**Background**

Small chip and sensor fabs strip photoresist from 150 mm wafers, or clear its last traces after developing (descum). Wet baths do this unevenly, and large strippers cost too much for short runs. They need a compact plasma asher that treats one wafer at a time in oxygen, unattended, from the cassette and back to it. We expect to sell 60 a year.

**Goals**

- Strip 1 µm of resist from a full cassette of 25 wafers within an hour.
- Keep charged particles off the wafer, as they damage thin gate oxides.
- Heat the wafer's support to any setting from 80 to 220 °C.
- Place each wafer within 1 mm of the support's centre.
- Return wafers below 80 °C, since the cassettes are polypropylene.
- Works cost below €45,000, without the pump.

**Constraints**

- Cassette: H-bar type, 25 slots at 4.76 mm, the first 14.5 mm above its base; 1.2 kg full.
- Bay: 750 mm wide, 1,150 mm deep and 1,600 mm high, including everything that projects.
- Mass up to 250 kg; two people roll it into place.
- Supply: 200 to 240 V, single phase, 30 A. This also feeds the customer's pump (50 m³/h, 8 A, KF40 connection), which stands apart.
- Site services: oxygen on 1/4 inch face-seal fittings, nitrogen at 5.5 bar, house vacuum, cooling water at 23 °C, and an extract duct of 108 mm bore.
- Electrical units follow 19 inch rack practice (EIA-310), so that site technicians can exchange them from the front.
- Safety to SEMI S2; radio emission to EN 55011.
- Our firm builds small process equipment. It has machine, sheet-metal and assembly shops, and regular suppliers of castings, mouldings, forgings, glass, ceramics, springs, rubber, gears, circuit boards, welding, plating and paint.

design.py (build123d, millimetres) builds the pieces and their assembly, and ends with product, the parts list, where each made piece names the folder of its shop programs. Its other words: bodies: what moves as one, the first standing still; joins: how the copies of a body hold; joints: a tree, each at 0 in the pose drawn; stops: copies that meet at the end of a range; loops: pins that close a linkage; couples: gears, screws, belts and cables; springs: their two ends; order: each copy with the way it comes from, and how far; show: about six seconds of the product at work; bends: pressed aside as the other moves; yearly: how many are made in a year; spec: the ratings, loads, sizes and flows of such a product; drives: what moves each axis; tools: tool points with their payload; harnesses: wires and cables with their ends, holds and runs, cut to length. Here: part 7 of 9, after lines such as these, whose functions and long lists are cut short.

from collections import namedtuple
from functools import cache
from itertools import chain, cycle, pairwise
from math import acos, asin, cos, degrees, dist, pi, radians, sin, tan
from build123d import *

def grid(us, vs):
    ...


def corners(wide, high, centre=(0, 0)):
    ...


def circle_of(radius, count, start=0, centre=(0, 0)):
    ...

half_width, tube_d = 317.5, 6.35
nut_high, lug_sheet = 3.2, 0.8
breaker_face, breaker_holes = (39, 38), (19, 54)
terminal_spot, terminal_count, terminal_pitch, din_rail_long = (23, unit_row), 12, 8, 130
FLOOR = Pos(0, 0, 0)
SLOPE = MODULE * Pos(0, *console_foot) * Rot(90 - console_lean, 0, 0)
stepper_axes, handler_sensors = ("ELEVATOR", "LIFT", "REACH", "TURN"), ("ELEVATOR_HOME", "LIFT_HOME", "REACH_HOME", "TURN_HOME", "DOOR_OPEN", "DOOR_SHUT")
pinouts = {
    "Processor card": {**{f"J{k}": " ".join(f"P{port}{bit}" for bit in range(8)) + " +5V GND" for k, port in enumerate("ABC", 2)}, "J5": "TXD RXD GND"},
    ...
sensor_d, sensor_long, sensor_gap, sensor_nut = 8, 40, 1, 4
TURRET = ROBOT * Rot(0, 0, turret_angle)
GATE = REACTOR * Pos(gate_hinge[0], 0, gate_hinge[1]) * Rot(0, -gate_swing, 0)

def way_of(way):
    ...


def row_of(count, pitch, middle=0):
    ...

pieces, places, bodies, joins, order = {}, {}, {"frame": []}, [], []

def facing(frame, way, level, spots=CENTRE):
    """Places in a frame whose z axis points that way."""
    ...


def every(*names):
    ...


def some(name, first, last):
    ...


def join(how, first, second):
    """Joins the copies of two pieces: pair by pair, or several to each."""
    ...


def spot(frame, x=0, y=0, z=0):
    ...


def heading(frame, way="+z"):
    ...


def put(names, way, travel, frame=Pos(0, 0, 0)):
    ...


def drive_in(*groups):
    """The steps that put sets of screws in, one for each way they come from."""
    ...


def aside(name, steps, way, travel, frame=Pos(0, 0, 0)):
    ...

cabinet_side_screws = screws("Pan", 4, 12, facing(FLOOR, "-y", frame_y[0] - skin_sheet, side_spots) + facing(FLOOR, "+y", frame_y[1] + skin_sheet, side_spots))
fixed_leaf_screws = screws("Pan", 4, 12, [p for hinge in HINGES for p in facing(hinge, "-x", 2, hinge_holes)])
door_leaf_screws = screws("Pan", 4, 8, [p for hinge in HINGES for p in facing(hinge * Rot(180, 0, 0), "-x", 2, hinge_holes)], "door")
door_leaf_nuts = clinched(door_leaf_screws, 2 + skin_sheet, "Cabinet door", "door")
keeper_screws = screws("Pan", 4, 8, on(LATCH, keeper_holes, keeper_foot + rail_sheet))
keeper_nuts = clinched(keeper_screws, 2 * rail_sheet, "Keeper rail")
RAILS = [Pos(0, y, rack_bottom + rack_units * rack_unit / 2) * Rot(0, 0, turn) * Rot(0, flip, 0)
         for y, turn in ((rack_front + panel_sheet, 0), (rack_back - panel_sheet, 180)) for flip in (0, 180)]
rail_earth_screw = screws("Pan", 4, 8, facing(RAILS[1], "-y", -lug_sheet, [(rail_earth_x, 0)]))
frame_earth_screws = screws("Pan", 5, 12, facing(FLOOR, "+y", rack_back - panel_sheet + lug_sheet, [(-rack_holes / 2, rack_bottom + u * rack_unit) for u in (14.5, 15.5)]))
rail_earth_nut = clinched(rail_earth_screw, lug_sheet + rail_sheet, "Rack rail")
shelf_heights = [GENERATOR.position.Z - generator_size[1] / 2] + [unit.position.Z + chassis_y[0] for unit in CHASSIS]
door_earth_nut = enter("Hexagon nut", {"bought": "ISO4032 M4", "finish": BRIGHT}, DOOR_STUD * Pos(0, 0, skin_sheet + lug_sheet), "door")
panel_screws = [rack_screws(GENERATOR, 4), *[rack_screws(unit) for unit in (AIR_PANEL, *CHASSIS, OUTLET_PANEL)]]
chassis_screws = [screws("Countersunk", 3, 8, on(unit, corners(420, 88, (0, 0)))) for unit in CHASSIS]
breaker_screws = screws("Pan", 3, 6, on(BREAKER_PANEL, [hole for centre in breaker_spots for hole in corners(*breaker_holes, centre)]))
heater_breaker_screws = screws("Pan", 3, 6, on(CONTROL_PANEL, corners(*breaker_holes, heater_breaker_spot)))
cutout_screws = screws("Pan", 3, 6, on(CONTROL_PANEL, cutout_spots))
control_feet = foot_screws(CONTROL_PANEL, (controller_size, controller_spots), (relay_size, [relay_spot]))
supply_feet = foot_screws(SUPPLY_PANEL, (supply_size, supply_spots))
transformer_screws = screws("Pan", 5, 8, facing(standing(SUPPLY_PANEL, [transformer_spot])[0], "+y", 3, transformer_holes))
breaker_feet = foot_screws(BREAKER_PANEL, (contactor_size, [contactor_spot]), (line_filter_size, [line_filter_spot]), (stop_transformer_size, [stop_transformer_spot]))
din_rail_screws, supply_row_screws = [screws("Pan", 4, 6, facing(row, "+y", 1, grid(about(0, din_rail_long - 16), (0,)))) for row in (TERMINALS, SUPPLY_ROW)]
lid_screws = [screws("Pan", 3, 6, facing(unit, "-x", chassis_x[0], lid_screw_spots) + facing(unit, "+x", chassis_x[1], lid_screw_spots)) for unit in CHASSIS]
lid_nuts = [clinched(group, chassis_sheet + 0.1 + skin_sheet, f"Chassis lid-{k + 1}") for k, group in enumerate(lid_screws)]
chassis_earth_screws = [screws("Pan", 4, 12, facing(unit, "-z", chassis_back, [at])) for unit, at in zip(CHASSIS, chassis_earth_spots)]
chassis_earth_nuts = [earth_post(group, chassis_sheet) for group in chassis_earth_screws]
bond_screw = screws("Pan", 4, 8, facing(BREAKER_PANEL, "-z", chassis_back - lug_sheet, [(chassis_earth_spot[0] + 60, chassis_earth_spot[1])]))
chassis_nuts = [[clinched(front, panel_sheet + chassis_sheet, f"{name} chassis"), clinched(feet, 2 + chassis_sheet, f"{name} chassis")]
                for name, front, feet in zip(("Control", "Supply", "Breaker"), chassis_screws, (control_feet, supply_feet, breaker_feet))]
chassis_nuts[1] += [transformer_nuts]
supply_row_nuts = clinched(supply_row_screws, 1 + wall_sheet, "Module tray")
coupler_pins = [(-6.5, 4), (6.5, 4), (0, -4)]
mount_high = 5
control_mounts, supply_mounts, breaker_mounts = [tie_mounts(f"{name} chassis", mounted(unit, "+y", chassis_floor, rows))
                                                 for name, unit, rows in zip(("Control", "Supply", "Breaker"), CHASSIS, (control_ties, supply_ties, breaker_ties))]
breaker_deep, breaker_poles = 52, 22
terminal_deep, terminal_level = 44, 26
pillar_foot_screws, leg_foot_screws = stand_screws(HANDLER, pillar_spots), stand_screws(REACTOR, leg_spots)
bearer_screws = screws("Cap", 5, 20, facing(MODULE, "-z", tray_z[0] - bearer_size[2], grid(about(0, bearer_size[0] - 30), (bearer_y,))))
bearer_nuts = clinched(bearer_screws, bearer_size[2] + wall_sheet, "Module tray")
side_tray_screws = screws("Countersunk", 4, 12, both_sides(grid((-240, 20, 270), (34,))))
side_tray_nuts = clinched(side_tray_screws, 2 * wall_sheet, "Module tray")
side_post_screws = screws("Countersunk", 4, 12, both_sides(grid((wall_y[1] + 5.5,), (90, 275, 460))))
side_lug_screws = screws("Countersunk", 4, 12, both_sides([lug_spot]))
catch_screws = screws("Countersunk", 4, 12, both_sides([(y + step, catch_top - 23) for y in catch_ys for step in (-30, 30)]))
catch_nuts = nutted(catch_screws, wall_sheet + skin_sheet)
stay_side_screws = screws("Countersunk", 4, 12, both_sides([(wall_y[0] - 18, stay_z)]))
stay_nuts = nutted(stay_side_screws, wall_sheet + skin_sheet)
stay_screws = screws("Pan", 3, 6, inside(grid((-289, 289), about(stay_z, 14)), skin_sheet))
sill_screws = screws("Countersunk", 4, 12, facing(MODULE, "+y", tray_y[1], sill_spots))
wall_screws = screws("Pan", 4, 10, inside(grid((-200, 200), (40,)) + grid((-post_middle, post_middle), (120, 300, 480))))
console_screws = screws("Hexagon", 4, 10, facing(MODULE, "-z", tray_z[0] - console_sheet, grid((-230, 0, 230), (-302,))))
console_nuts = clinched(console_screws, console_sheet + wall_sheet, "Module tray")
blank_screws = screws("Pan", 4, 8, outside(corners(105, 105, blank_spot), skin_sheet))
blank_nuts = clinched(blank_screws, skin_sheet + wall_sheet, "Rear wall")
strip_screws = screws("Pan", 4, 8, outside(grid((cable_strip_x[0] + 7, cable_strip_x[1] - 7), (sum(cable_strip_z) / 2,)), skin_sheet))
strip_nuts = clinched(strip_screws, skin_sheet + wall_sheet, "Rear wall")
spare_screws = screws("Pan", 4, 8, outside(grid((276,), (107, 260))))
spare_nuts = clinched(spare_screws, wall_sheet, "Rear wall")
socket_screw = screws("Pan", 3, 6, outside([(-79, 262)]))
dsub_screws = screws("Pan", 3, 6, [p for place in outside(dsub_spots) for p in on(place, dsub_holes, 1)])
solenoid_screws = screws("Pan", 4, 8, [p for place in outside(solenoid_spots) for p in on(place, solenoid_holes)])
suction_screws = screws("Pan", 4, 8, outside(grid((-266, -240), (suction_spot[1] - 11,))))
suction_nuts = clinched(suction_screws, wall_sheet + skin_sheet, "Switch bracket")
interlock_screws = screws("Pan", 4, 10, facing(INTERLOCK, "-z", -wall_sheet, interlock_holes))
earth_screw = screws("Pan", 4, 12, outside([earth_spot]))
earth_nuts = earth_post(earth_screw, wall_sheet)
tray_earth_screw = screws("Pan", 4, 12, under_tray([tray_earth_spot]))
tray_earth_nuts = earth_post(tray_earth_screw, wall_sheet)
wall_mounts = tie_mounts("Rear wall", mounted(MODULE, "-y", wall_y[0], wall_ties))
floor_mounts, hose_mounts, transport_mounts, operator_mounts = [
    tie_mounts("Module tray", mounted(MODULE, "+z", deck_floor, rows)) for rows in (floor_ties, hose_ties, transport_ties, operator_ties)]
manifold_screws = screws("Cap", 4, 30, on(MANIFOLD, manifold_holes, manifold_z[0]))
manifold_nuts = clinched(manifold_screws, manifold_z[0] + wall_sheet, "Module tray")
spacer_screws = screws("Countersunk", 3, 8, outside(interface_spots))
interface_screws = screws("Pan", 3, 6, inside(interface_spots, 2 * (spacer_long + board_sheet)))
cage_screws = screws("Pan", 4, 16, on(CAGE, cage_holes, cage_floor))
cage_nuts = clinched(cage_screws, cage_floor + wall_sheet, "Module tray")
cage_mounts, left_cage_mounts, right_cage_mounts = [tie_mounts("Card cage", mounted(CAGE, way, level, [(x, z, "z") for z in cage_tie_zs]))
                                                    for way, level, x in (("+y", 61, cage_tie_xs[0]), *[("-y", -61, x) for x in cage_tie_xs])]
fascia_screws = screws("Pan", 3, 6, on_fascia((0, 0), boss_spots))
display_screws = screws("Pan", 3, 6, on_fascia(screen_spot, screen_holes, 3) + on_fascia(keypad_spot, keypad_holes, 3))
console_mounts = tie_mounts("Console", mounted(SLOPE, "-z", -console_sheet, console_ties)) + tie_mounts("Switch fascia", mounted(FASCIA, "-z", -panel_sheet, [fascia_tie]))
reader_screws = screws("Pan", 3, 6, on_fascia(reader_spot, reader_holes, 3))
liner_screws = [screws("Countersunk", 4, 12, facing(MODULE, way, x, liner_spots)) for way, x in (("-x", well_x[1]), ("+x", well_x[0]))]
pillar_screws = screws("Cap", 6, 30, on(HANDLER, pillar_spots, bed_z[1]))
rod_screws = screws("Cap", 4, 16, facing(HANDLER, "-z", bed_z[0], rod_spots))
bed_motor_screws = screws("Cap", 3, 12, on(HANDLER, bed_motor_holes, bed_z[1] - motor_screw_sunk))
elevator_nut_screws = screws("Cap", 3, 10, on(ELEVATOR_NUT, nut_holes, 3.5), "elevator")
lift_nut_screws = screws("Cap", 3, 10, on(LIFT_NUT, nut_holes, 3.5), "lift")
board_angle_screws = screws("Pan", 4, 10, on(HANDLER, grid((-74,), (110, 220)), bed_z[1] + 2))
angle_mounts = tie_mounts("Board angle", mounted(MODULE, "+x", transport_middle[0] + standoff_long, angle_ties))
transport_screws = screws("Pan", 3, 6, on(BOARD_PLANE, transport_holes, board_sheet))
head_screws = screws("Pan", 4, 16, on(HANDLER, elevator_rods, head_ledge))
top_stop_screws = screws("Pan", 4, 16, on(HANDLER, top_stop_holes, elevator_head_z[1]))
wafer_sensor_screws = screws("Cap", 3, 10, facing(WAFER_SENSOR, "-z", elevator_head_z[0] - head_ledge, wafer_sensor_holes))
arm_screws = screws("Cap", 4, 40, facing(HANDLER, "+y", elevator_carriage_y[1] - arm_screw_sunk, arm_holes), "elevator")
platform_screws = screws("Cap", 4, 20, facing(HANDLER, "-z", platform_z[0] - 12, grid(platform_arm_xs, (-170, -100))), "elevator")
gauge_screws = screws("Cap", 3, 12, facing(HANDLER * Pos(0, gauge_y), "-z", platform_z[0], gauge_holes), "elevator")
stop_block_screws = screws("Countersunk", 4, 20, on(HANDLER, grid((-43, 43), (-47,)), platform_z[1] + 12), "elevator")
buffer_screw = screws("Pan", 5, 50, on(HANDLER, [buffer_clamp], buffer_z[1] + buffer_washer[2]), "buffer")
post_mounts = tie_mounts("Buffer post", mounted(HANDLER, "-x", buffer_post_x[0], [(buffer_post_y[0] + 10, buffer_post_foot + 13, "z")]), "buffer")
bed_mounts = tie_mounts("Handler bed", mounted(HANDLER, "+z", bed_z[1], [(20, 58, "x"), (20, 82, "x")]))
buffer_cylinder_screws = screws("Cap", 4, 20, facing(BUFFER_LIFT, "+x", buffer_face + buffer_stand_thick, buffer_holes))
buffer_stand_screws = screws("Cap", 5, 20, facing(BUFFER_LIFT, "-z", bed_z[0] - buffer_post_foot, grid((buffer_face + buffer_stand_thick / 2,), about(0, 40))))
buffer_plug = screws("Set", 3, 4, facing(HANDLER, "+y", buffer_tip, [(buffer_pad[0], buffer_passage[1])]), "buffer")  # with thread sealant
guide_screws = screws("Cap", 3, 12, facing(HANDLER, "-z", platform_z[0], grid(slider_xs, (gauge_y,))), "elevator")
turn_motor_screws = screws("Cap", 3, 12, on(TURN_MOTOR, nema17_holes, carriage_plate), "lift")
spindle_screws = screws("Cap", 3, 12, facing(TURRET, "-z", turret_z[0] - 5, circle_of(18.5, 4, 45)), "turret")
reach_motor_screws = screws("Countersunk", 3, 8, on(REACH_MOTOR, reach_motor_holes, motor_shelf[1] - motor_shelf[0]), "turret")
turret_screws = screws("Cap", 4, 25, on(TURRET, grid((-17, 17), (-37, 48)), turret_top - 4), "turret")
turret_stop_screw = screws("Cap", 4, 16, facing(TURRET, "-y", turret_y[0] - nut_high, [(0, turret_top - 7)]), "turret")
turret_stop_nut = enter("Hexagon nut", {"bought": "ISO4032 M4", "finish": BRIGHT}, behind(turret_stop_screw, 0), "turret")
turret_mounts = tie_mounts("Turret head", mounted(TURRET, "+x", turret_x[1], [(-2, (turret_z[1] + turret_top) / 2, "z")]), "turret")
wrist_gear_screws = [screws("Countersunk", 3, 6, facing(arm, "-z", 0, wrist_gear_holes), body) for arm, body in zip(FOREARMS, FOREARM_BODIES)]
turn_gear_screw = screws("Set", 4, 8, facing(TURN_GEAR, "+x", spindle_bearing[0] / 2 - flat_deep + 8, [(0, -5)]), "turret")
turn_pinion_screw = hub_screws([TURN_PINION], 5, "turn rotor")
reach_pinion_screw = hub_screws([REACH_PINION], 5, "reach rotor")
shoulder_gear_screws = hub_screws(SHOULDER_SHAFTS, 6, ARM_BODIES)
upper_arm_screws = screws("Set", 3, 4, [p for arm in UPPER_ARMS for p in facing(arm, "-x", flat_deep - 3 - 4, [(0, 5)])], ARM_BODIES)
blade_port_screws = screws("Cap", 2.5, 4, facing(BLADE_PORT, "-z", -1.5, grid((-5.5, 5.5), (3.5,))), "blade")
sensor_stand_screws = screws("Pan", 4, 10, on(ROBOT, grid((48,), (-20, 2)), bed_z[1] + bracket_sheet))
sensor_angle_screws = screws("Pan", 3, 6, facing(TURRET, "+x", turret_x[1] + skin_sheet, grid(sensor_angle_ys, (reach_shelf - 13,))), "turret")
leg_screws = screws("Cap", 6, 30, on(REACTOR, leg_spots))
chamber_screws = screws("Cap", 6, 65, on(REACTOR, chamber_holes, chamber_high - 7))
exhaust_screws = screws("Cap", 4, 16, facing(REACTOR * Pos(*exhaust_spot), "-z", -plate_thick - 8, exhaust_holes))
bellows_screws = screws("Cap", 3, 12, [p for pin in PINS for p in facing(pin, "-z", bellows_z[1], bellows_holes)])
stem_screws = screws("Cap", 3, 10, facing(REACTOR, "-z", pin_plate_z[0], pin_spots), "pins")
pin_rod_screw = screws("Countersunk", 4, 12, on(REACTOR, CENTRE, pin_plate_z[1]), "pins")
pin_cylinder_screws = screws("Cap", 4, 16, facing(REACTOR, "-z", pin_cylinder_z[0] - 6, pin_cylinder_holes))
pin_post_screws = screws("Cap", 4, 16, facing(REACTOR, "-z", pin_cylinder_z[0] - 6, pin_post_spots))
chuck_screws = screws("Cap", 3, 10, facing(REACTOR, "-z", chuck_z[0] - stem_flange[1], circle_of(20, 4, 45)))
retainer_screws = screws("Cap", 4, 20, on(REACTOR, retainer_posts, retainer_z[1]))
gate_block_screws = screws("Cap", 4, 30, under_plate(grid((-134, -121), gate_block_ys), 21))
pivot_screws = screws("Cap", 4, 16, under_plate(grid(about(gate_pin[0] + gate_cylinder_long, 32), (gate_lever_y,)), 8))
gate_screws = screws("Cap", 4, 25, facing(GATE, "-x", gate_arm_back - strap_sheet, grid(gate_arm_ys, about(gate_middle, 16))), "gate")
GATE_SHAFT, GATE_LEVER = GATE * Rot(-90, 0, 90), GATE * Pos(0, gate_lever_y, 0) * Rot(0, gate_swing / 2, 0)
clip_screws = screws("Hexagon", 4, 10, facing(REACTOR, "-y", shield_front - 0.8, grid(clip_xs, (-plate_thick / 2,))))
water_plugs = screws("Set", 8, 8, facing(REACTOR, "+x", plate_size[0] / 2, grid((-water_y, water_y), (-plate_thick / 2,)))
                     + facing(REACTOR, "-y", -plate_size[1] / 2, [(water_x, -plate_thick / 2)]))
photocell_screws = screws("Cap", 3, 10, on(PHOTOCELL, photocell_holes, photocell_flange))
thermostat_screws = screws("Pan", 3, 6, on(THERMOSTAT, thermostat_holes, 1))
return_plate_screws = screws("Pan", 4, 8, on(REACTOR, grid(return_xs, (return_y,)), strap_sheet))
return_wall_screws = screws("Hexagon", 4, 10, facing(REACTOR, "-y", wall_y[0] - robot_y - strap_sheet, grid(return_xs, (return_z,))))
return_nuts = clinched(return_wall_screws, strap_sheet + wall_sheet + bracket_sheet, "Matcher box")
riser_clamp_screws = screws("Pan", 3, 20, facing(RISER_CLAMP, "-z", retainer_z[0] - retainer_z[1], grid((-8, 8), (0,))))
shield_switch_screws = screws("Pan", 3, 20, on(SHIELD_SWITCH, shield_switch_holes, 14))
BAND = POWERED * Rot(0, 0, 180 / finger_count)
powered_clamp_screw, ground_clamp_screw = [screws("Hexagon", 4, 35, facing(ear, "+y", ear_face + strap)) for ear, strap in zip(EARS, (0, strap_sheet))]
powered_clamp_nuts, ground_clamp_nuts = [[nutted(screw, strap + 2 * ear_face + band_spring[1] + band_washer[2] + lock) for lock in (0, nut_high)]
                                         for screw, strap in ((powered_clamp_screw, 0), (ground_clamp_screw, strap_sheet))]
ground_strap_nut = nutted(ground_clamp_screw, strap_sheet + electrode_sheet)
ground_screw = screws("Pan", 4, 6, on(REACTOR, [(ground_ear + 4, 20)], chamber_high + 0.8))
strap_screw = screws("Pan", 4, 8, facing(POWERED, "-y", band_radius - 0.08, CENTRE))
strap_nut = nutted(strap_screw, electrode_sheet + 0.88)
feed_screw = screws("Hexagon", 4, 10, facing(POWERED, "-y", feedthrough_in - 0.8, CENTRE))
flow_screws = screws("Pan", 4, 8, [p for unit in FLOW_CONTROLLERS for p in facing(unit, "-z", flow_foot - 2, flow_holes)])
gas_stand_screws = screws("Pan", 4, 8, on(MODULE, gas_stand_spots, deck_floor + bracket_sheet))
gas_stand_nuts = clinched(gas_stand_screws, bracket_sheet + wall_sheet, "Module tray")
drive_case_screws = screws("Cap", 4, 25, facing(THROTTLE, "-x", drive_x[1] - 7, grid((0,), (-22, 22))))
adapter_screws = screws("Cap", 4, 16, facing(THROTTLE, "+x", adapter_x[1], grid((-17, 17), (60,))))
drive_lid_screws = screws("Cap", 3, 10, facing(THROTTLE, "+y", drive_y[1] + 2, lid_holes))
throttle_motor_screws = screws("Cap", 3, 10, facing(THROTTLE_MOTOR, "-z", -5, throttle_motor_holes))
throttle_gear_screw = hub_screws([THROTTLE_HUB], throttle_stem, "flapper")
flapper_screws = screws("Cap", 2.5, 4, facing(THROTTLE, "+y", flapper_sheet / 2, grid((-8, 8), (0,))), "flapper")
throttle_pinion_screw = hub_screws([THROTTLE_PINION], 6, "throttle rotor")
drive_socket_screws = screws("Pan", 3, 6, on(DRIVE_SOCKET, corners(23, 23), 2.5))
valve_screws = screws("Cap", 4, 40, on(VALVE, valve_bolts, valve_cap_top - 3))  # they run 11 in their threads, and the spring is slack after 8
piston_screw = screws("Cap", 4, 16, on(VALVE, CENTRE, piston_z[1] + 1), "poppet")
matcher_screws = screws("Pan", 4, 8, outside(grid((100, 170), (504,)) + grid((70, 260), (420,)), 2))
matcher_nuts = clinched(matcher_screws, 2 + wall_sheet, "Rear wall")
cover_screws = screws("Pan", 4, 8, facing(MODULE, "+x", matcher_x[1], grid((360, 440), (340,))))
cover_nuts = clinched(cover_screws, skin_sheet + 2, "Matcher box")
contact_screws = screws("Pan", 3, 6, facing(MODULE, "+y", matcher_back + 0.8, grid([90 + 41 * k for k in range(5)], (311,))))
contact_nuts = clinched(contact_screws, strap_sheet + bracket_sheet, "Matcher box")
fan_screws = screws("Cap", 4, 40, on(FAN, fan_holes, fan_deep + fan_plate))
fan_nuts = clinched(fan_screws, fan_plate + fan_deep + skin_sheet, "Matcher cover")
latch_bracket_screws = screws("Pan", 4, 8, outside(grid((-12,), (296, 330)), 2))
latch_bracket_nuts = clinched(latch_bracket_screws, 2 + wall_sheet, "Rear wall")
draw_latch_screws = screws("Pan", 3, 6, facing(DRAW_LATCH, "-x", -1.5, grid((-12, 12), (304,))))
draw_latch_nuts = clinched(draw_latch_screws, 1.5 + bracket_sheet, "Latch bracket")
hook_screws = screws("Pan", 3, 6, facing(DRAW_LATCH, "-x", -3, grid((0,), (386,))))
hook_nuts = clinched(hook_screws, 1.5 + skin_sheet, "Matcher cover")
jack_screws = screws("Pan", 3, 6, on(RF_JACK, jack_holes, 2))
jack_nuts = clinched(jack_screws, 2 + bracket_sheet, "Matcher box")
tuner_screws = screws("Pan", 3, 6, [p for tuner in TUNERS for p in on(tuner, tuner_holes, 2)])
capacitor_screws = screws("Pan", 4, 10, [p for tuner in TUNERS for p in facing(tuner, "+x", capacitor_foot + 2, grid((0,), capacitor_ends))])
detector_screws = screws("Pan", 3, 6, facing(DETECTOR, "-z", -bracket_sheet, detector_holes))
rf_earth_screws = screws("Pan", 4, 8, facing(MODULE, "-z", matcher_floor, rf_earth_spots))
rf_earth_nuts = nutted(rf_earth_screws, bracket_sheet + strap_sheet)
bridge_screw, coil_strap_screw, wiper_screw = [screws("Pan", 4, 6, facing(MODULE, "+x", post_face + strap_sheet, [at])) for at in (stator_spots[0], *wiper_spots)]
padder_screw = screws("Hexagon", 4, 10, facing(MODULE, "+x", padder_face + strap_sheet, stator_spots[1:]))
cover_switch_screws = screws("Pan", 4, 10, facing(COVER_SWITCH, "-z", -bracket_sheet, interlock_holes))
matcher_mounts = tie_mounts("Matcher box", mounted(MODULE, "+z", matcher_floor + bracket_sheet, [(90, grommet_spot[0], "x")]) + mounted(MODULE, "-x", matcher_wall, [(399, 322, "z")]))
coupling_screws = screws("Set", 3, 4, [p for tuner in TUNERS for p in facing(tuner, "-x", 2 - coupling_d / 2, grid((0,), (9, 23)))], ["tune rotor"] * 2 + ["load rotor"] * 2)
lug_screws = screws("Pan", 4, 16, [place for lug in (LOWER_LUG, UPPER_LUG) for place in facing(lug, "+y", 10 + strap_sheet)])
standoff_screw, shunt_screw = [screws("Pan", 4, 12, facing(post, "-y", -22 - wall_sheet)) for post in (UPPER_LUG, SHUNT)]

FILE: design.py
for copy, place in zip(every("Rivet nut"), places["Rivet nut"]):
    join("crimp", copy, every("Hinge post", "Cabinet post")[2 * (place.position.X > 0) + (place.position.Y > 0)])
join("weld", "Cap end", "Cabinet cap")
join("weld", "Weld nut", "Cabinet base")
joins.extend([strip, angle, "weld"] for strip, angle in zip(every("Nut strip"), every("Keeper rail", "Rack rail")))
for angle, upright in zip(every("Keeper rail", "Rack rail"), ("Cabinet post-2", "Hinge post-1", "Cabinet post-1", "Cabinet post-3")):
    join("weld", angle, upright)
for number, shelf in enumerate(every("Shelf angle")):
    for angle in ("Keeper rail-1", "Rack rail-3") if number < len(shelf_heights) else ("Rack rail-1", "Rack rail-2"):
        join("weld", shelf, angle)
join("press", "Regulator knob", "Regulator body")  # it comes clipped on, as part of the regulator
join("clamp", "Inlet tee", "Regulator body")  # by the collets of the push-in fittings
join("clamp", "Air plug", "Inlet tee-1")
for tube, tees in zip(every("Air link"), pairwise(every("Inlet tee"))):
    joins.extend([tee, tube, "clamp"] for tee in tees)
join("glue", "Door window", "Cabinet door")  # acrylic foam tape, drawn without its thickness
join("glue", "Stop guard ring", "Door window")
join("snap", "Latch housing", "Cabinet door")
join("snap", "Gauge case", "Air panel")
join("snap", "Circuit protector", "Control panel")
join("snap", "Terminal row", "Terminal rail-1")
join("snap", "Safety relay", "Terminal rail-1")
join("snap", "Fused row", "Terminal rail-2")
for bezel, holder in zip(every("Lamp bezel"), ["Breaker panel"] * 2 + ["Control panel"] * 3 + ["Switch fascia"]):
    join("snap", bezel, holder)
join("snap", "Mains outlet", "Breaker chassis")
join("snap", "Mains inlet-1", "Control chassis")
join("snap", "Mains inlet-2", "Supply chassis")
join("press", "Earth stud", "Cabinet door")


def closing(number, mounts):
    """The last steps of a rack unit: its tie mounts go in, then the earth nuts and the lid go on."""
    return [put(", ".join(mounts), "+z", 130), *[put(nuts.copies[0], "-y", 30) for nuts in chassis_earth_nuts[number]],
            *aside(f"lid {number + 1}", [put(f"Chassis lid-{number + 1}", "+z", 10), *drive_in(lid_nuts[number])], "+z", 40), *drive_in(lid_screws[number])]


order += [
    {"put": every("Cabinet base")}, put("Cabinet post, Hinge post, Weld nut", "+z", 50),
    *[step for k, (angle, nuts) in enumerate(zip(every("Keeper rail", "Rack rail"), ([keeper_nuts], [rail_earth_nut], [], [])), 1)
      for step in aside(f"rail {k}", [put(angle, "+z", 10), *drive_in(*nuts), put(f"Nut strip-{k}", "+y", 30, RAILS[k - 1])], "+z", 800)],
    put("Shelf angle", "+z", 800),
    *aside("cap", [put("Cabinet cap", "+z", 10), put("Cap end", "-z", 60)], "+z", 80),
    put("Caster fork, Caster wheel", "-z", 70), put("Caster nut", "+z", 16), put("Cabinet foot", "-z", 80),
    *[put(some("Rivet nut", *row), way, 12) for row, way in (((1, 6), "-y"), ((7, 12), "+y"), ((13, 16), "-x"))],
    put("Right cabinet side", "+x", 60), put("Left cabinet side", "-x", 60), *drive_in(cabinet_side_screws),
    put("Generator, Wattmeter, Wattmeter dial, Power dial, Power knob, Line switch, Power toggle, Meter switch, Status lens, Generator stud", "-y", 500),
    *aside("air unit", [put("Air panel", "-y", 10), put("Gauge case, Gauge dial", "-y", 50), put("Regulator body, Regulator knob", "+y", 50),
                        put("Regulator nut", "-y", 50),
                        *aside("air rail", [put("Air plug", "-x", 10), *[put(copy, "+x", 20) for both in zip(every("Inlet tee"), every("Air link")) for copy in both],
                                            put("Inlet tee-4", "+x", 20)], "-x", 14)], "-y", 120),
    *aside("control unit", [
        put("Control chassis", "+z", 10), *drive_in(*chassis_nuts[0]),
        put("Round socket-4, Round socket-5, Round socket-6, Mains inlet-1", "+y", 25), put("Panel nut-13, Panel nut-14, Panel nut-15", "-y", 25),
        put("Temperature controller, Pressure controller, Heater relay", "+z", 130), *drive_in(control_feet, chassis_earth_screws[0]),
        put("Control panel", "-y", 20), *drive_in(chassis_screws[0]), put("Breaker-6, Heater cutout", "+y", 20), *drive_in(heater_breaker_screws, cutout_screws),
        put("Circuit protector", "-y", 50), put("Lamp bezel-3, Lamp bezel-4, Lamp bezel-5, Red lens, White lens-2, Amber lens-2", "-y", 50), *closing(0, control_mounts)], "-y", 500),
    *aside("supply unit", [
        put("Supply chassis", "+z", 10), *drive_in(*chassis_nuts[1]), put("Round socket-7, Mains inlet-2", "+y", 25), put("Panel nut-16", "-y", 25),
        put("Mains transformer, Motor supply, Logic supply", "+z", 130), *drive_in(transformer_screws, supply_feet, chassis_earth_screws[1]),
        put("Supply panel", "-y", 20), *drive_in(chassis_screws[1]), *closing(1, supply_mounts)], "-y", 500),
    *aside("breaker unit", [
        put("Breaker chassis", "+z", 10), *drive_in(*chassis_nuts[2]), put("Round socket-8, Power socket, Pump outlet, Mains outlet", "+y", 25), put(some("Panel nut", 17, 19), "-y", 25),
        put("Contactor, Line filter, Stop transformer, Terminal rail-1", "+z", 130), *drive_in(breaker_feet, din_rail_screws, chassis_earth_screws[2], bond_screw),
        put("Terminal row-1, Safety relay", "+z", 130), put("Breaker panel", "-y", 20), *drive_in(chassis_screws[2]),
        put("Breaker-1, Breaker-2, Breaker-3, Breaker-4, Breaker-5", "+y", 20), *drive_in(breaker_screws),
        put("Rack stop body, Rack stop button", "-y", 60), put("Key switch, Switch key", "-y", 60), put("Panel nut-1, Panel nut-2", "+y", 50),
        put("Lamp bezel-1, Lamp bezel-2, White lens-1, Amber lens-1", "-y", 50), *closing(2, breaker_mounts)], "-y", 500),
    *drive_in(frame_earth_screws), *aside("outlet unit", [put("Outlet panel", "+y", 10), put("Cord gland", "+y", 20), put("Panel nut-3, Panel nut-4", "-y", 20),
                           put(some("Tube union", 6, 11), "+y", 20), put(some("Inlet nut", 8, 13), "-y", 20)], "+y", 50),
    *drive_in(*panel_screws), put("Latch keeper", "-y", 80), *drive_in(keeper_screws, rail_earth_screw),
    {"group": "door", "steps": [put("Cabinet door", "-y", 10), *drive_in(door_leaf_nuts), put("Door window", "+y", 60), put("Stop guard ring", "-y", 20),
                                put("Latch housing, Latch lever", "-y", 60), put("Earth stud", "-x", 15), put(door_earth_nut[0], "+x", 15)]},
    {"put": ["@door"], "path": [[0, 0, -3.2], [0, -80, 0]]},
    put("Fixed leaf, Door leaf", "-x", 20), *drive_in(fixed_leaf_screws, door_leaf_screws),
]

# ---------------------------------------------------------------- Joins and order: chassis and console

join("snap", "Magnetic catch", "Catch bracket")
join("weld", "Weld boss", "Console")
join("weld", "Console lug", "Console")
for stuck in ("Edge trim", "Readout bezel", "Card pocket"):
    join("glue", stuck, "Console")
join("snap", "Rocker housing", "Rear wall")
join("glue", "Finger strip", "Rear wall")
join("press", "Dsub plug", "Dsub socket-3")  # gripped by the contacts
join("press", "Processor card", "Card cage")  # gripped by the edge connector's springs

wall_steps = [
    put("Rear wall", "+y", 10), *drive_in(blank_nuts, spare_nuts, strip_nuts, matcher_nuts, latch_bracket_nuts),
    put("Sill bar, Right corner post, Left corner post", "+y", 20), *drive_in(wall_screws),
    put("Blanking plate, Cable strip, Dsub socket, Dsub blank, Alarm, Gas inlet", "+y", 40),
    put(some("Tube union", 1, 5) + ", Tube union-12", "+y", 20), put(some("Round socket", 1, 3) + ", Heater inlet", "+y", 35), *drive_in(blank_screws, strip_screws, dsub_screws, spare_screws, socket_screw),
    put(some("Panel nut", 7, 11), "-y", 35), put(some("Inlet nut", 1, 7) + ", Inlet nut-14", "-y", 35), put("Suction branch", "-y", 20), put("Rocker housing, Rocker", "+y", 30),
    put("Window grommet", "+y", 10), put(", ".join(["Finger strip", *wall_mounts]), "-y", 10),
    put("Wall solenoid, Wall spacer, Wall stay, Hood interlock-1", "-y", 30), *drive_in(solenoid_screws, spacer_screws, stay_screws, interlock_screws, earth_screw, *earth_nuts),
    *aside("suction switch", [put("Switch bracket", "-y", 10), *drive_in(suction_nuts), put("Vacuum switch", "+z", 20), put("Suction tee", "-z", 25)], "-y", 40),
    *drive_in(suction_screws), put("Temperature board", "-y", 60), put("Board spacer", "-y", 20), put("Interface board", "-y", 60), *drive_in(interface_screws),
]
console_steps = [
    put("Console", "-y", 10), put("Weld boss", "-z", 20, SLOPE), put("Console lug", "-z", 20), put("Edge trim", "+z", 10),
    *aside("switch unit", [
        put("Switch fascia", "+z", 10, SLOPE), put("Stop shroud, Stop button", "+z", 50, SLOPE), put("Start button", "+z", 40, SLOPE),
        put("Panel nut-5, Panel nut-6", "-z", 45, SLOPE), put("Lamp bezel-6, White lens-3", "+z", 40, SLOPE), put("Card reader", "-z", 20, SLOPE),
        *drive_in(reader_screws)], "-z", 45, SLOPE),
    *aside("display unit", [put("Display fascia", "+z", 10, SLOPE), put("Plasma display, Keypad", "-z", 20, SLOPE), *drive_in(display_screws)], "-z", 30, SLOPE),
    put("Readout frame, Readout glass", "-z", 20, SLOPE), *drive_in(fascia_screws),
    put("Readout bezel, Card pocket", "+z", 20, SLOPE), put(", ".join(console_mounts), "-z", 10, SLOPE),
    put("Well liner-1", "-z", 10), put("Well liner-2", "-z", 10), *drive_in(*liner_screws),
]

# ---------------------------------------------------------------- Joins and order: wafer handler

for number, collar in enumerate(every("Stop collar")):
    join("clamp", collar, "Robot rod-1" if number else "Elevator rod-1")
for number, bush in enumerate(every("Ball bush")):
    join("glue", bush, "Elevator carriage" if number < 4 else "Robot carriage")  # retaining compound
join("glue", "Spindle bearing outer", "Robot carriage")  # retaining compound, as on all outer rings; it cures once the shaft is in
join("press", "Spindle bearing inner", "Turret spindle")
join("glue", "Shoulder bearing outer", "Turret head")
for number, inner_ring in enumerate(every("Shoulder bearing inner")):
    join("press", inner_ring, f"Shoulder shaft-{number % 2 + 1}")
for number, pivot in enumerate(every("Elbow pin", "Wrist pin") * 2):
    join("glue", f"Link bearing outer-{number + 1}", f"Forearm-{number % 2 + 1}")
    join("press", f"Link bearing inner-{number + 1}", pivot)
join("press", "Board standoff", "Board angle")
join("press", "Wear pin", "Cassette platform")
join("glue", "Wear pad", "Cassette platform")
join("press", "Elbow pin", "Upper arm")
join("press", "Wrist pin", "Wafer blade")
join("glue", "Channel foil", "Wafer blade")
join("glue", "Blade nipple", "Blade port")
join("crimp", "Suction branch", "Tube union-12")  # by the union's ferrule
join("glue", "Suction ring-1", "Buffer arm")
join("glue", "Suction ring-2", "Channel foil")


def bearing(name, *numbers):
    return ", ".join(f"{name} bearing {part}-{number}" for number in numbers for part in ("outer", "inner"))


def home_sensor(number):
    return [*aside(f"sensor {number}", [put(f"Home sensor-{number}", "+z", 10), put(f"Sensor nut-{2 * number}", "+z", sensor_long)], "+z", sensor_long),
            put(f"Sensor nut-{2 * number - 1}", "-z", 26)]


handler_steps = [
    put("Handler bed", "+z", 10), *home_sensor(1), put("Elevator rod, Robot rod", "+z", 20), put("Bed pillar", "-z", 20), *drive_in(rod_screws, pillar_screws),
    put("Elevator motor, Elevator lead screw", "-z", 220), put("Lift motor, Lift lead screw", "-z", 140), *drive_in(bed_motor_screws),
    put("Stop collar-1, Stop collar-2", "+z", 220),
    *aside("elevator slide", [
        put("Elevator carriage", "+z", 10), put("Ball bush-1, Ball bush-2", "-z", 40), put("Ball bush-3, Ball bush-4, Elevator nut", "+z", 40),
        *drive_in(elevator_nut_screws), put("Platform arm", "-y", 20), *drive_in(arm_screws), put("Cassette platform", "+z", 20),
        *drive_in(platform_screws), put("Cassette guide", "+z", 20), put("Plate end, Wear pin, Wear pad, Cassette stop, Platform knob", "+z", 20),
        put("Size plate", "+z", 20), *drive_in(gauge_screws, guide_screws, stop_block_screws)], "+z", 100),
    *aside("buffer", [
        put("Buffer stand", "+z", 10), put("Buffer cylinder, Buffer cylinder rod", "-x", 20), *drive_in(buffer_cylinder_screws), put("Buffer post", "+z", 20),
        put("Buffer arm", "+z", 20), put("Suction ring-1, Buffer washer", "+z", 20), put(f"Buffer nipple, {post_mounts[0]}", "-x", 10),
        *drive_in(buffer_screw, buffer_plug)], "+z", 40),
    *drive_in(buffer_stand_screws), put(", ".join(bed_mounts), "+z", 10),
    *aside("elevator top", [put("Elevator head", "+z", 10), put("Top stop", "-z", 10), put("Wafer sensor", "+z", 10), *drive_in(top_stop_screws, wafer_sensor_screws)], "+z", 40),
    *drive_in(head_screws),
    *aside("robot slide", [
        put("Robot carriage", "+z", 10), put("Ball bush-5, Ball bush-6, Lift nut", "+z", 40), *drive_in(lift_nut_screws),
        put(bearing("Spindle", 1), "-z", 20), put("Spindle spacer", "+z", 30), put(bearing("Spindle", 2), "+z", 20),
        put("Turn motor, Turn motor shaft", "+z", 60), *drive_in(turn_motor_screws),
        put("Turn pinion", "-z", 20), *drive_in(turn_pinion_screw)], "+z", 80),
    put("Stop collar-3", "+z", 20),
    *aside("turret", [
        put("Turret body", "+z", 10), put("Turret spindle", "-z", 20), *drive_in(spindle_screws), put("Reach motor, Reach motor shaft", "-x", 50, TURRET),
        *drive_in(reach_motor_screws), put("Reach pinion", "+z", 20), *drive_in(reach_pinion_screw),
        *aside("shoulders", [put("Turret head", "+z", 10), *aside("stop screw", [*drive_in(turret_stop_screw), put(turret_stop_nut[0], "+y", 20, TURRET)], "-y", 20, TURRET),
                             put(bearing("Shoulder", 1, 2), "-z", 10), put("Shoulder spacer", "+z", 20), put(bearing("Shoulder", 3, 4), "+z", 10),
                             put("Shoulder shaft", "+z", 40), put("Shoulder gear-1", "-z", 20), put("Shoulder gear-2", "-z", 20), *drive_in(shoulder_gear_screws)], "+z", 30),
        *drive_in(turret_screws), put(f"Sensor angle, {turret_mounts[0]}", "+x", 10, TURRET), *drive_in(sensor_angle_screws), *home_sensor(4)], "+z", 100),
    put("Turn gear", "-z", 30), *drive_in(turn_gear_screw),
    *aside("sensor stand", [put("Sensor stand", "+z", 10), *home_sensor(2), *home_sensor(3)], "+x", 30), *drive_in(sensor_stand_screws),
    *aside("frog legs", [
        *aside("left forearm", [put("Forearm-1", "+z", 10), put(bearing("Link", 1, 3), "+z", 10), put("Link spacer-1, Link spacer-3", "-z", 10), put(bearing("Link", 5, 7), "-z", 10),
                                put("Left wrist gear", "-z", 10), *drive_in(wrist_gear_screws[0])], "+z", 10),
        *aside("right forearm", [put("Forearm-2", "+z", 10), put(bearing("Link", 2, 4), "+z", 10), put("Link spacer-2, Link spacer-4", "-z", 10), put(bearing("Link", 6, 8), "-z", 10),
                                 put("Right wrist gear", "-z", 10), *drive_in(wrist_gear_screws[1])], "+z", 10),
        put(some("Link shim", 1, 2), "+z", 10), put("Wafer blade", "+z", 10), put("Wrist pin, Blade port, Link spacer-5, Link spacer-6", "-z", 10),
        put(some("Link shim", 3, 4), "-z", 10), *drive_in(blade_port_screws),
        put("Blade nipple", "+y", 10, TURRET), put("Channel foil", "+z", 10), put("Suction ring-2", "+z", 10), put("Upper arm", "-z", 10), put("Elbow pin", "+z", 20)], "+z", 20),
    *drive_in(upper_arm_screws), *aside("board angle", [put("Board angle", "-x", 30), put(", ".join(["Board standoff", *angle_mounts]), "+x", 10)], "-x", 30),
    *drive_in(board_angle_screws), put("Transport board", "-x", 30), *drive_in(transport_screws),
]

# ---------------------------------------------------------------- Joins and order: reactor

join("braze", "Chuck face", "Chuck body")  # bare, in a vacuum furnace, with 4047 foil over the whole face; then aged, leak tested and anodised
for number, hub in enumerate(every("Base plate", "Door arm", "Door lever"), 1):
    join("press", f"Spring pin-{number}", hub)
    if number > 1:
        join("press", f"Spring pin-{number}", "Door shaft")
join("rests", "Pump ring", "Base plate")
join("rests", "Plasma baffle-1", "Chamber")
join("rests", "Baffle spacer", "Plasma baffle-1")
join("rests", "Plasma baffle-2", "Baffle spacer")
join("rests", "Lift pin", "Pin stem")
join("rests", "Retainer pin", "Pump ring")
join("weld", "Pin bellows", "Bellows flange")  # by micro-plasma; its weld to the moving stem stands under springs
join("weld", "Electrode finger", "Powered band")  # spot welds
join("weld", "Door comb", "Door screen")  # spot welds
join("clamp", "Ground band", "Bell")
join("clamp", "Electrode finger", "Bell")
join("snap", "Door seal", "Chamber door")  # through the mouth of its dovetail
join("press", "Lead grommet", "Base plate")  # drawn at its squeezed size
join("clamp", "Gas elbow", "Bell")  # by its compression nut
join("clamp", "Door switch", "Door cylinder")
join("press", "Shield pin", "Base plate")
join("press", "Hinge bush", "Hinge block")
join("press", "Clevis pin-1", "Door lever")
join("press", "Clevis pin-2", "Cylinder fork")
join("weld", "Exhaust flange", "Exhaust elbow")
join("weld", "Exhaust stub", "Exhaust elbow")

reactor_steps = [
    put("Base plate", "+z", 10), *drive_in(water_plugs), put("Shield pin", "+x", 12), put("Water fitting, Flow switch, Shield interlock, Plate thermostat", "-z", 10),
    *drive_in(shield_switch_screws, thermostat_screws), put("Lead grommet", "+z", 25), put("Chuck insulator, Spring pin-1", "+z", 20),
    *aside("chuck", [*aside("brazed chuck", [put("Chuck body", "+z", 10), put("Chuck heater", "+z", 80), put("Chuck face", "+z", 20)], "+z", 10),
                     *aside("stem", [put("Chuck stem", "+z", 10), put("Chuck seal", "+z", 10)], "-z", 70), *drive_in(chuck_screws)], "+z", 60),
    *[put(name, "-z", 35) for name in ("Stem seal", "Gland washer", "Chuck spring", "Chuck nut")], put("Pump ring", "+z", 40), put("Retainer pin", "+z", 30),
    *[step for n in (1, 2, 3) for step in aside(f"pin {n}", [
        put(f"Bellows flange-{n}", "+z", 10), put(f"Pin bellows-{n}", "-z", 10), put(f"Pin stem-{n}", "-z", 70), put(f"Bellows seal-{n}", "+z", 20)], "-z", 30)],
    *drive_in(bellows_screws), put("Lift pin", "+z", 60), put("Cylinder post", "-z", 20),
    *aside("pin drive", [put("Cylinder plate", "+z", 10), put("Pin cylinder, Pin cylinder rod", "+z", 20), *drive_in(pin_cylinder_screws),
                         put("Pin spider", "+z", 20), *drive_in(pin_rod_screw)], "-z", 60),
    *drive_in(pin_post_screws, stem_screws),
    *aside("exhaust", [put("Exhaust elbow", "+z", 10), put("Exhaust flange", "+z", 20), put("Exhaust stub", "+y", 20), put("Exhaust seal", "+z", 10)], "-z", 30),
    *drive_in(exhaust_screws),
    *[step for n, unit in enumerate(("Manometer", "Relief valve", "Atmosphere switch", "Vacuum interlock"), 1)
      for step in aside(f"port {n}", [put(unit, "-z", 10), put(f"Port seal-{n}", "+z", 15)], "-z", 30)],
    *aside("chamber", [put("Chamber", "+z", 10), put("Chamber seal", "-z", 10), put("Bell seal, Bell cushion", "+z", 10),
                       *aside("photocell", [put("Endpoint cell", "-y", 10), put("Bellows seal-4", "+y", 10)], "-y", 10), *drive_in(photocell_screws)], "+z", 50),
    *drive_in(chamber_screws),
    *aside("gate", [
        put("Chamber door", "+z", 10), put("Door seal", "+z", 10), put("Door arm", "-z", 20),
        *aside("screen", [put("Door screen", "+z", 10), put("Door comb", "+z", 10)], "-z", 30), *drive_in(gate_screws), put("Door shaft", "-y", 160),
        put("Spring pin-2, Spring pin-3", "+x", 20, GATE),
        *aside("front hinge", [put("Hinge block-1", "-y", 10), put("Hinge bush-1", "+y", 30)], "-y", 60),
        *aside("rear hinge", [put("Hinge block-2", "+y", 10), put("Hinge bush-2", "-y", 30)], "+y", 40),
        put("Door lever", "-y", 20), put("Spring pin-4", "+x", 20, GATE_LEVER)], "-z", 60),
    *drive_in(gate_block_screws), put("Cylinder fork", "-z", 20), *drive_in(pivot_screws),
    *aside("door drive", [put("Door cylinder, Door cylinder rod", "-z", 10), put("Door switch", "+x", 110)], "-z", 30), put("Clevis pin", "-y", 30), put("Gas tee", "-z", 35),
    put("Plasma baffle-1", "+z", 20), put("Baffle spacer", "+z", 20), put("Plasma baffle-2", "+z", 20), put("Bell", "+z", 30),
    put("Ground band", "+z", 140), put(f"Ground strap, Gas elbow, {ground_strap_nut.copies[0]}", "+z", 40), *drive_in(ground_screw, ground_clamp_screw),
    put("Band spring-2", "-y", 30), put("Band washer-2", "-y", 15), *drive_in(*ground_clamp_nuts),
    *aside("electrode", [put("Powered band", "+z", 10), put("Electrode finger", "+z", 30), put("Power strap", "+y", 10), *drive_in(strap_screw, strap_nut)], "+z", 90),
    *drive_in(powered_clamp_screw), put("Band spring-1", "-y", 30, BAND), put("Band washer-1", "-y", 15, BAND), *drive_in(*powered_clamp_nuts), put("Retainer post, Bell pad", "+z", 40),
    *aside("retainer", [put("Retaining ring", "+z", 10), put("Riser clamp", "+z", 10), *drive_in(riser_clamp_screws)], "+z", 40), *drive_in(retainer_screws),
    put("Reactor leg", "-z", 20), *drive_in(leg_screws),
]

# ---------------------------------------------------------------- Joins and order: foreline, matcher and the whole

join("weld", "Valve port", "Valve body")
join("snap", "Poppet seal", "Valve poppet")  # through the mouth of its dovetail
join("weld", "Valve bellows", "Valve bonnet")  # by micro-plasma; its weld to the moving poppet stands under springs
join("press", "Throttle stop", "Drive case")
join("snap", "Fan socket", "Matcher box")
join("solder", "Coil lug", "Matching coil")
join("solder", "Bridge strap", "Match detector")
join("press", "Pilot coil", "Pilot valve")  # it comes fitted, as part of the valve
join("glue", "Duct collar", "Duct plate")  # solvent cement
for number, flanges in enumerate((("Exhaust stub", "Throttle body"), ("Throttle body", "Valve port")), 1):
    for flange in flanges:
        join("clamp", f"Upper clamp half-{number}", flange)
        join("clamp", f"Lower clamp half-{number}", flange)

throttle_steps = [
    put("Throttle body", "+z", 10), put("Throttle shaft", "-x", 100), put("Throttle flapper", "+y", 50), *drive_in(flapper_screws), put("Throttle seal", "-x", 60),
    put("Drive adapter", "-x", 60), *aside("drive case", [put("Drive case", "-x", 10), put("Throttle stop", "+x", 40)], "-x", 50), *drive_in(drive_case_screws, adapter_screws),
    put("Throttle gear", "-x", 14), *drive_in(throttle_gear_screw),
    put("Throttle pinion", "+x", 14), put("Throttle motor, Throttle motor shaft", "-x", 40), *drive_in(throttle_motor_screws, throttle_pinion_screw),
    put("Drive grommet", "-y", 10), put("Drive socket", "-x", 20), *drive_in(drive_socket_screws), put("Drive plug", "-x", 20), put("Drive lid", "+y", 20), *drive_in(drive_lid_screws),
]
valve_steps = [
    put("Valve body", "+z", 10), put("Valve port", "-y", 30), put("Bonnet seal", "+z", 10),
    *aside("valve insert", [put("Valve bonnet", "+z", 10), put("Valve bellows", "-z", 10), put("Valve poppet", "-z", 70), put("Poppet seal", "-z", 10)], "+z", 70),
    put("Rod seal", "+z", 10), put("Valve cylinder", "+z", 20),
    *aside("piston", [put("Valve piston", "+z", 10), put("Piston seal", "+z", 10)], "+z", 30), put("Piston washer", "+z", 10), *drive_in(piston_screw),
    put("Valve spring", "+z", 30), put("Spring can", "+z", 80), put("Valve cap", "+z", 80), *drive_in(valve_screws), put("Pilot valve, Pilot coil", "+x", 20),
]
matcher_steps = [
    put("Matcher box", "+z", 10), *drive_in(cover_nuts, contact_nuts, jack_nuts, return_nuts), put(f"Match detector, {matcher_mounts[0]}", "+z", 30),
    put(f"Matcher grommet, Hood interlock-2, {matcher_mounts[1]}", "-x", 10), put("Coax jack, Fan socket", "-z", 20), *drive_in(detector_screws, cover_switch_screws, jack_screws),
    put("Tuner motor, Tuner motor shaft", "-x", 30), *drive_in(tuner_screws), put("Tuner coupling", "+x", 20),
    put("Capacitor stator, Capacitor rotor", "+x", 20), *drive_in(capacitor_screws, coupling_screws), put("Contact strip", "+y", 10), *drive_in(contact_screws),
    {"put": every("Bridge strap"), "path": [[40, 0, 0], [0, 0, 200]]}, *drive_in(bridge_screw),
    put("Padding capacitor", "+x", 10), put("Load strap", "+x", 30), *drive_in(wiper_screw, padder_screw, rf_earth_screws, rf_earth_nuts),
]


def kf_joint(number, name, steps):
    return [*aside(f"ring {number}", [put(f"Centring ring-{number}", "+y", 10), put(f"Flange seal-{number}", "+y", 10)], "+y", 20), *aside(name, steps, "+y", 30),
            put(f"Upper clamp half-{number}", "+z", 40), put(f"Lower clamp half-{number}", "-z", 40)]


order += aside("process module", [
    put("Module tray", "+z", 10), *drive_in(side_tray_nuts, console_nuts, supply_row_nuts, bearer_nuts, gas_stand_nuts, manifold_nuts, cage_nuts),
    put("Tray bearer", "-z", 20), *drive_in(bearer_screws),
    put("Levelling foot", "-z", 20), put("Foot nut", "+z", 20),
    put(", ".join(floor_mounts + hose_mounts + transport_mounts + operator_mounts), "+z", 10),

    put("Terminal rail-2", "+z", 10), *drive_in(supply_row_screws, tray_earth_screw, *tray_earth_nuts), put("Fused row", "+z", 20),
    *aside("rear wall", wall_steps, "+z", 45), *drive_in(sill_screws),
    *aside("matcher", matcher_steps, "+y", 30), *aside("latch bracket", [put("Latch bracket", "+y", 10), *drive_in(draw_latch_nuts)], "+y", 150),
    *drive_in(matcher_screws, latch_bracket_screws),
    put("Feedthrough, Coil standoff", "+y", 40), put("Panel nut-12", "-y", 25), *drive_in(standoff_screw), put("Coil strap", "+z", 150), *drive_in(coil_strap_screw),
    *aside("coil", [put("Matching coil", "+z", 10), put("Coil lug-1", "-z", 20), put("Coil lug-2", "+z", 20)], "+z", 90),
    put("Electrode capacitor", "+y", 20), *drive_in(shunt_screw, lug_screws),
    {"group": "reactor", "steps": reactor_steps}, {"put": ["@reactor"], "path": [[0, 0, 12], [0, -260, 0], [0, 0, 100]]}, *drive_in(*leg_foot_screws, feed_screw),
    {"put": every("Return strap"), "path": [[0, -3, 0], [0, 0, 10], [260, 0, 0]]}, *drive_in(return_plate_screws, return_wall_screws),
    {"group": "manifold", "steps": [put("Valve manifold", "+z", 10), put("Backfill filter", "-y", 15)]},
    {"put": ["@manifold"], "path": [[0, 0, 10], [50, 0, 0], [0, -260, 0], [0, 0, 100]]}, {"put": manifold_screws.copies, "path": [[0, 0, 32], [0, -260, 0], [0, 0, 100]]},
    put(some("Face gasket", 1, 2), "-y", 10), put("Gas filter", "-y", 20), put(some("Face gasket", 3, 4), "-y", 20),
    {"group": "gas panel", "steps": [put("Gas stand", "+z", 10), put("Flow controller", "+z", 20), *drive_in(flow_screws), put(some("Face gasket", 5, 6), "-y", 10), put("Gas valve", "-y", 20)]},
    {"put": ["@gas panel"], "path": [[0, -16, 0], [0, 0, 8], [-70, 0, 0], [0, -280, 0], [0, 0, 100]]},
    {"put": gas_stand_screws.copies, "path": [[0, 0, 16], [-90, 0, 0], [0, -300, 0], [0, 0, 100]]},
    {"group": "handler", "steps": handler_steps}, {"put": ["@handler"], "path": [[0, 0, 12], [-8, -30, 0], [0, 0, 100]]}, *drive_in(*pillar_foot_screws),
    put("Card cage", "+z", 60), *drive_in(cage_screws), put("Processor card", "+z", 170),
    *kf_joint(1, "throttle", throttle_steps), *kf_joint(2, "isolation valve", valve_steps),
    put(", ".join(left_cage_mounts + right_cage_mounts), "-y", 10), put(", ".join(cage_mounts), "+y", 10),
    *aside("matcher cover", [
        put("Matcher cover", "+z", 10), *drive_in(fan_nuts, hook_nuts), put("Fan frame, Fan rotor", "+y", 20), put("Duct plate", "+y", 20), put("Duct collar", "+y", 20),
        *drive_in(fan_screws), put("Latch hook", "-x", 10), *drive_in(hook_screws)], "+z", 220),
    *drive_in(cover_screws), {"put": every("Draw latch"), "path": [[0, 0, 4], [-20, 0, 0]]}, *drive_in(draw_latch_screws),
    put("Dsub plug, Hose nut", "+y", 20), put("Reactor shield", "+z", 230), put("Shield clip", "-y", 10), *drive_in(clip_screws),
    put("Right side panel", "+x", 20), put("Left side panel", "-x", 20), *drive_in(side_tray_screws, side_post_screws, stay_side_screws, stay_nuts),
    put("Catch bracket", "+z", 40), *drive_in(catch_screws, catch_nuts), put("Magnetic catch", "+z", 30),
    *aside("console", console_steps, "-y", 360), *drive_in(console_screws, side_lug_screws), put("Hood", "+z", 180),
], "+z", 60)

# ---------------------------------------------------------------- Cables and hoses
# Mains, 200 to 240 V, 20 A at 230 V and about 23 A at 200 V: cord, filter, breaker 1 (25 A), contactor, breakers 2 to 5; all is 6 mm2 as far as the next breaker or the stop transformer's fuses.
# The contactor's 24 V coil holds itself through the key switch and the safety relay. Every outlet has female contacts, every inlet pins.
# Each stop opens both channels of that relay, which trips on a short between them and resets only if the contactor's mirror contact has shut.
# The channels lie on alternate pins of the stop cable. The 24 V winding is earthed at AC0, so that a first earth fault blows its fuse.
# Breaker 2, 5 A: transformer, then 24 V (steppers, valves, tuners, fan, display), 5 V (cards) and 2 x 15 V (flow controllers, manometer.
# Fuses in the module's terminal row: 2 A each for the 24 V of interface board and display, 2.5 A for the 5 V. The transport board has its own.
# Breaker 3, 15 A: pump. Breaker 4, 15 A: generator. Breaker 5, 10 A: controllers, cut-out, solid-state relay and the plate's thermostat, then the chuck's heater.
# The cut-out reads the chuck's second thermocouple itself, through type K wire, and trips if that line opens.
# Transport board: the four steppers of the handler, each by its own lead, and the home and door switches by the sensor loom.
# Transport processor, by the wafer sensor's lead: wafer sensor, the buffer's two end switches and the atmosphere switch.
# Interface board, by the module loom: air, gas and suction valves, fan, alarm, flow controllers, manometer.
# Temperature board, by the module loom: first thermocouple, tuner motors, match detector and interlock chain. Pressure controller: the throttle, by its cable.
# The hood's interlock cuts the steppers and the air valves; without current, door and buffer stop where they are.
# The interlocks of hood, matcher cover and shield, the water switch and the chamber's vacuum interlock are in series, and cut the RF.
# The vacuum interlock's second pole feeds both gas valves: with the door open there is neither RF nor oxygen, whatever the processors do.

def end(copy, frame, by, level=0, way="+z"):
    return {"on": copy, "by": by, "at": spot(frame, *way_of(way) * level), "out": heading(frame, way)}

def port(name, number, level, way, at=(0, 0, 0), by="fitting"):
    return end(f"{name}-{number}", places[name][number - 1] * Pos(*at), by, level, way)


def socket_end(number):
    return port("Round socket", number, 14, "+z", by="M23 12")


def union_end(number, side="-z"):
    return port("Tube union", number, 20 if side == "-z" else 12, side)


def line(name, kind, d, colour, first, last, long, *via, after=None, **rating):
    return {"name": name, "ends": {"a": first, "b": last}, "runs": [["a", long, *via, "b"]], **({"after": after} if after else {}),
            "cables": [{"kind": f"{colour} {kind}", "d": d, "from": "a", "to": "b", **rating}]}


def air_hose(name, first, number, long, *via):
    outlet = port("Regulator body", number, 32, "+x", (0, 0, -28))
    x, y, z = outlet["at"]
    return line(name, "PU hose 6.35x4.3", tube_d, "green", first, outlet, long, *via, (via[-1][0], 220, z + 90), (x + 30, 60, z + 10), (x + 30, y + 50, z))


def inner_hose(name, d, colour, first, last, long, *via, kind="PU hose"):
    return line(name, kind, d, colour, first, last, long, *via, after="@gas panel")


def place_of(copy):
    name, number = copy.rsplit("-", 1)
    return places[name][int(number) - 1]


def poles(copy, way, level, spots, by="ferrule"):
    """Single wire ends on one face of a unit, numbered in the order of the spots."""
    mouths = facing(place_of(copy), way, level, spots)
    middle = facing(place_of(copy), way, level, [[sum(sizes) / len(spots) for sizes in zip(*spots)]])[0]
    return {**end(copy, middle, by), "pins": {str(k): spot(mouth) for k, mouth in enumerate(mouths, 1)}}


def pair(copy, way, level, middle=(0, 0), by="ferrule", pitch=8, count=2):
    return poles(copy, way, level, grid(row_of(count, pitch, middle[0]), middle[1:]), by)


def ledge(copy, size, side, count, pitch):
    return pair(copy, "+z" if side > 0 else "-z", side * size[2] / 2, (0, size[3] - 8), pitch=pitch, count=count)


def rail_row(name, side):
    return pair(f"{name} row-1", "+z" if side > 0 else "-z", side * terminal_deep / 2, (0, terminal_level), pitch=terminal_pitch, count=terminal_count)


def breaker_back(number):
    """Live out, live in, neutral out, neutral in."""
    return poles(f"Breaker-{number}", "-z", -breaker_deep, corners(breaker_holes[0], 2 * breaker_poles))


def lamp_back(number):
    """Two poles of the contact, then two of the lamp."""
    return pair(f"Lamp bezel-{number}", "-z", -32, pitch=6, count=4)


def socket_back(number):
    return poles(f"Round socket-{number}", "-z", -18, circle_of(8, 10), "solder")


def coupler_back(copy):
    return poles(copy, "-z", -20, coupler_pins, "spade 6.3")


def lug(copy, way, d=4):
    """A ring under a screw's head or a nut."""
    return {"on": copy, "by": f"ring M{d}", "at": spot(place_of(copy), z=-lug_sheet), "out": heading(FLOOR, way), "row": heading(place_of(copy))}


def plugs(piece, number=1, **refs):
    return {name: {"board": f"{piece}-{number}", "ref": ref, "keyed": "label"} for name, ref in refs.items()}


def tied(letter, mounts, *bundles):
    """Cable ties on a row of mounts, round bundles so many mm across."""
    return {f"{letter}{k}": {"tie": copy, "at": spot(place_of(copy), z=mount_high + d / 2), "along": heading(place_of(copy), "+x")} for k, (copy, d) in enumerate(zip(mounts, bundles), 1)}


def hold(frame, at, way, **by):
    return {**by, "at": spot(frame, *at), "along": heading(frame, way)}


def wires(size, amps, colours, nets):
    """Each net is its name and the pins that it visits; on a board's connector the name finds the pin."""
    return [[net, first, last, f"{size} {colour}", amps] for (net, *stops), colour in zip(map(str.split, nets.split(",")), cycle(colours.split())) for first, last in pairwise(stops)]


def cores(size, amps, nets):
    """Nets as for wires; those between the same two ends share a jacket."""
    return wires(size, amps, "cable", nets)


CORE_COLOURS = "white brown green yellow grey pink blue red black violet".split()  # DIN 47100


def loom(name, after, ends, holds, runs, *groups, cables=(), stripped=(), points=None, cover="grey braid"):
    """A harness; each run names its ends, holds and points in turn, with the free lengths between them, and after a colon a cover of its own.
    The jackets of cables from the stripped plugs start at the end named strip."""
    free = {key: pinouts[plug["board"].rsplit("-", 1)[0]][plug["ref"]].split() for key, plug in ends.items() if "board" in plug}

    def pin(stop, net):
        if stop not in free:
            return stop
        index = free[stop].index(net)
        free[stop][index] = None
        return f"{stop}.{index + 1}"

    def run(text):
        words, _, own = text.partition(": ")
        way = [int(word) if word.isdigit() else (points or {}).get(word, word) for word in words.split()]
        return {"via": way, "cover": own or cover} if own or cover else way

    singles, jackets = [], {}
    for net, first, last, kind, amps in chain(*groups):
        nets = net.split(">")
        first, last = pin(first, nets[0]), pin(last, nets[-1])
        (start, start_pin), (finish, finish_pin) = first.split("."), last.split(".")
        if not kind.endswith("cable"):
            singles.append([net, first, last, kind, amps])
            continue
        bare = start in stripped
        jacket = jackets.setdefault(("strip" if bare else start, finish, kind), [])
        colour = CORE_COLOURS[len(jacket)]
        if bare:
            start_pin = str(len(singles) + 1)
            singles.append([nets[0], first, f"strip.{start_pin}", f"{kind.split()[0]} mm2 {colour}", amps])
        jacket.append([net, start_pin, finish_pin, colour, amps])
    jacketed = [{"kind": f"grey {len(rows)}x{kind}", "from": start, "to": finish, "cores": rows} for (start, finish, kind), rows in jackets.items()]
    return {"name": name, **({"after": after} if after else {}), "ends": ends, "holds": holds, "runs": [run(text) for text in runs.split(",")],
            "cables": [*cables, *jacketed], "wires": singles}


def sensor_nets(sensor, unit, plug):
    return f"+5V {plug} {unit}.1, {sensor}_IN {plug} {unit}.2, GND {plug} {unit}.3"


def motor_lead(axis, amps, start, holds, runs, sensor=None, **points):
    ref = f"J{stepper_axes.index(axis) + 4}"
    nets = ", ".join(f"{net} motor.{k} board" for k, net in enumerate(pinouts["Transport board"][ref].split(), 1))
    ends, groups = {"motor": start, **plugs("Transport board", board=ref)}, [wires("AWG24 silicone", amps, "red blue green black", nets)]
    if sensor:
        ends.update(sensor=sensor, **plugs("Transport board", home=f"J{stepper_axes.index(axis) + 8}"))
        groups.append(wires("AWG26 silicone", 0.02, "brown black blue", sensor_nets(f"{axis}_HOME", "sensor", "home")))
    return loom(f"{axis.capitalize()} lead", "Transport board-1", ends, holds, runs, *groups, points=points, cover="twisted")


def link(name, after, size, colour, amps, first, last, runs, **points):
    return loom(name, after, {"a": first, "b": last}, {}, runs, wires(size, amps, colour, ("RF" if amps else "PE") + " a.1 b.1"), points=points, cover=None)


def cord(name, outlet, inlet, amps, long, *via):
    return line(name, "mains cable", 8, "black", port("Mains outlet", outlet, 3, "+z", by="C19"), inlet, long, *via, after="@breaker unit", amps=amps)
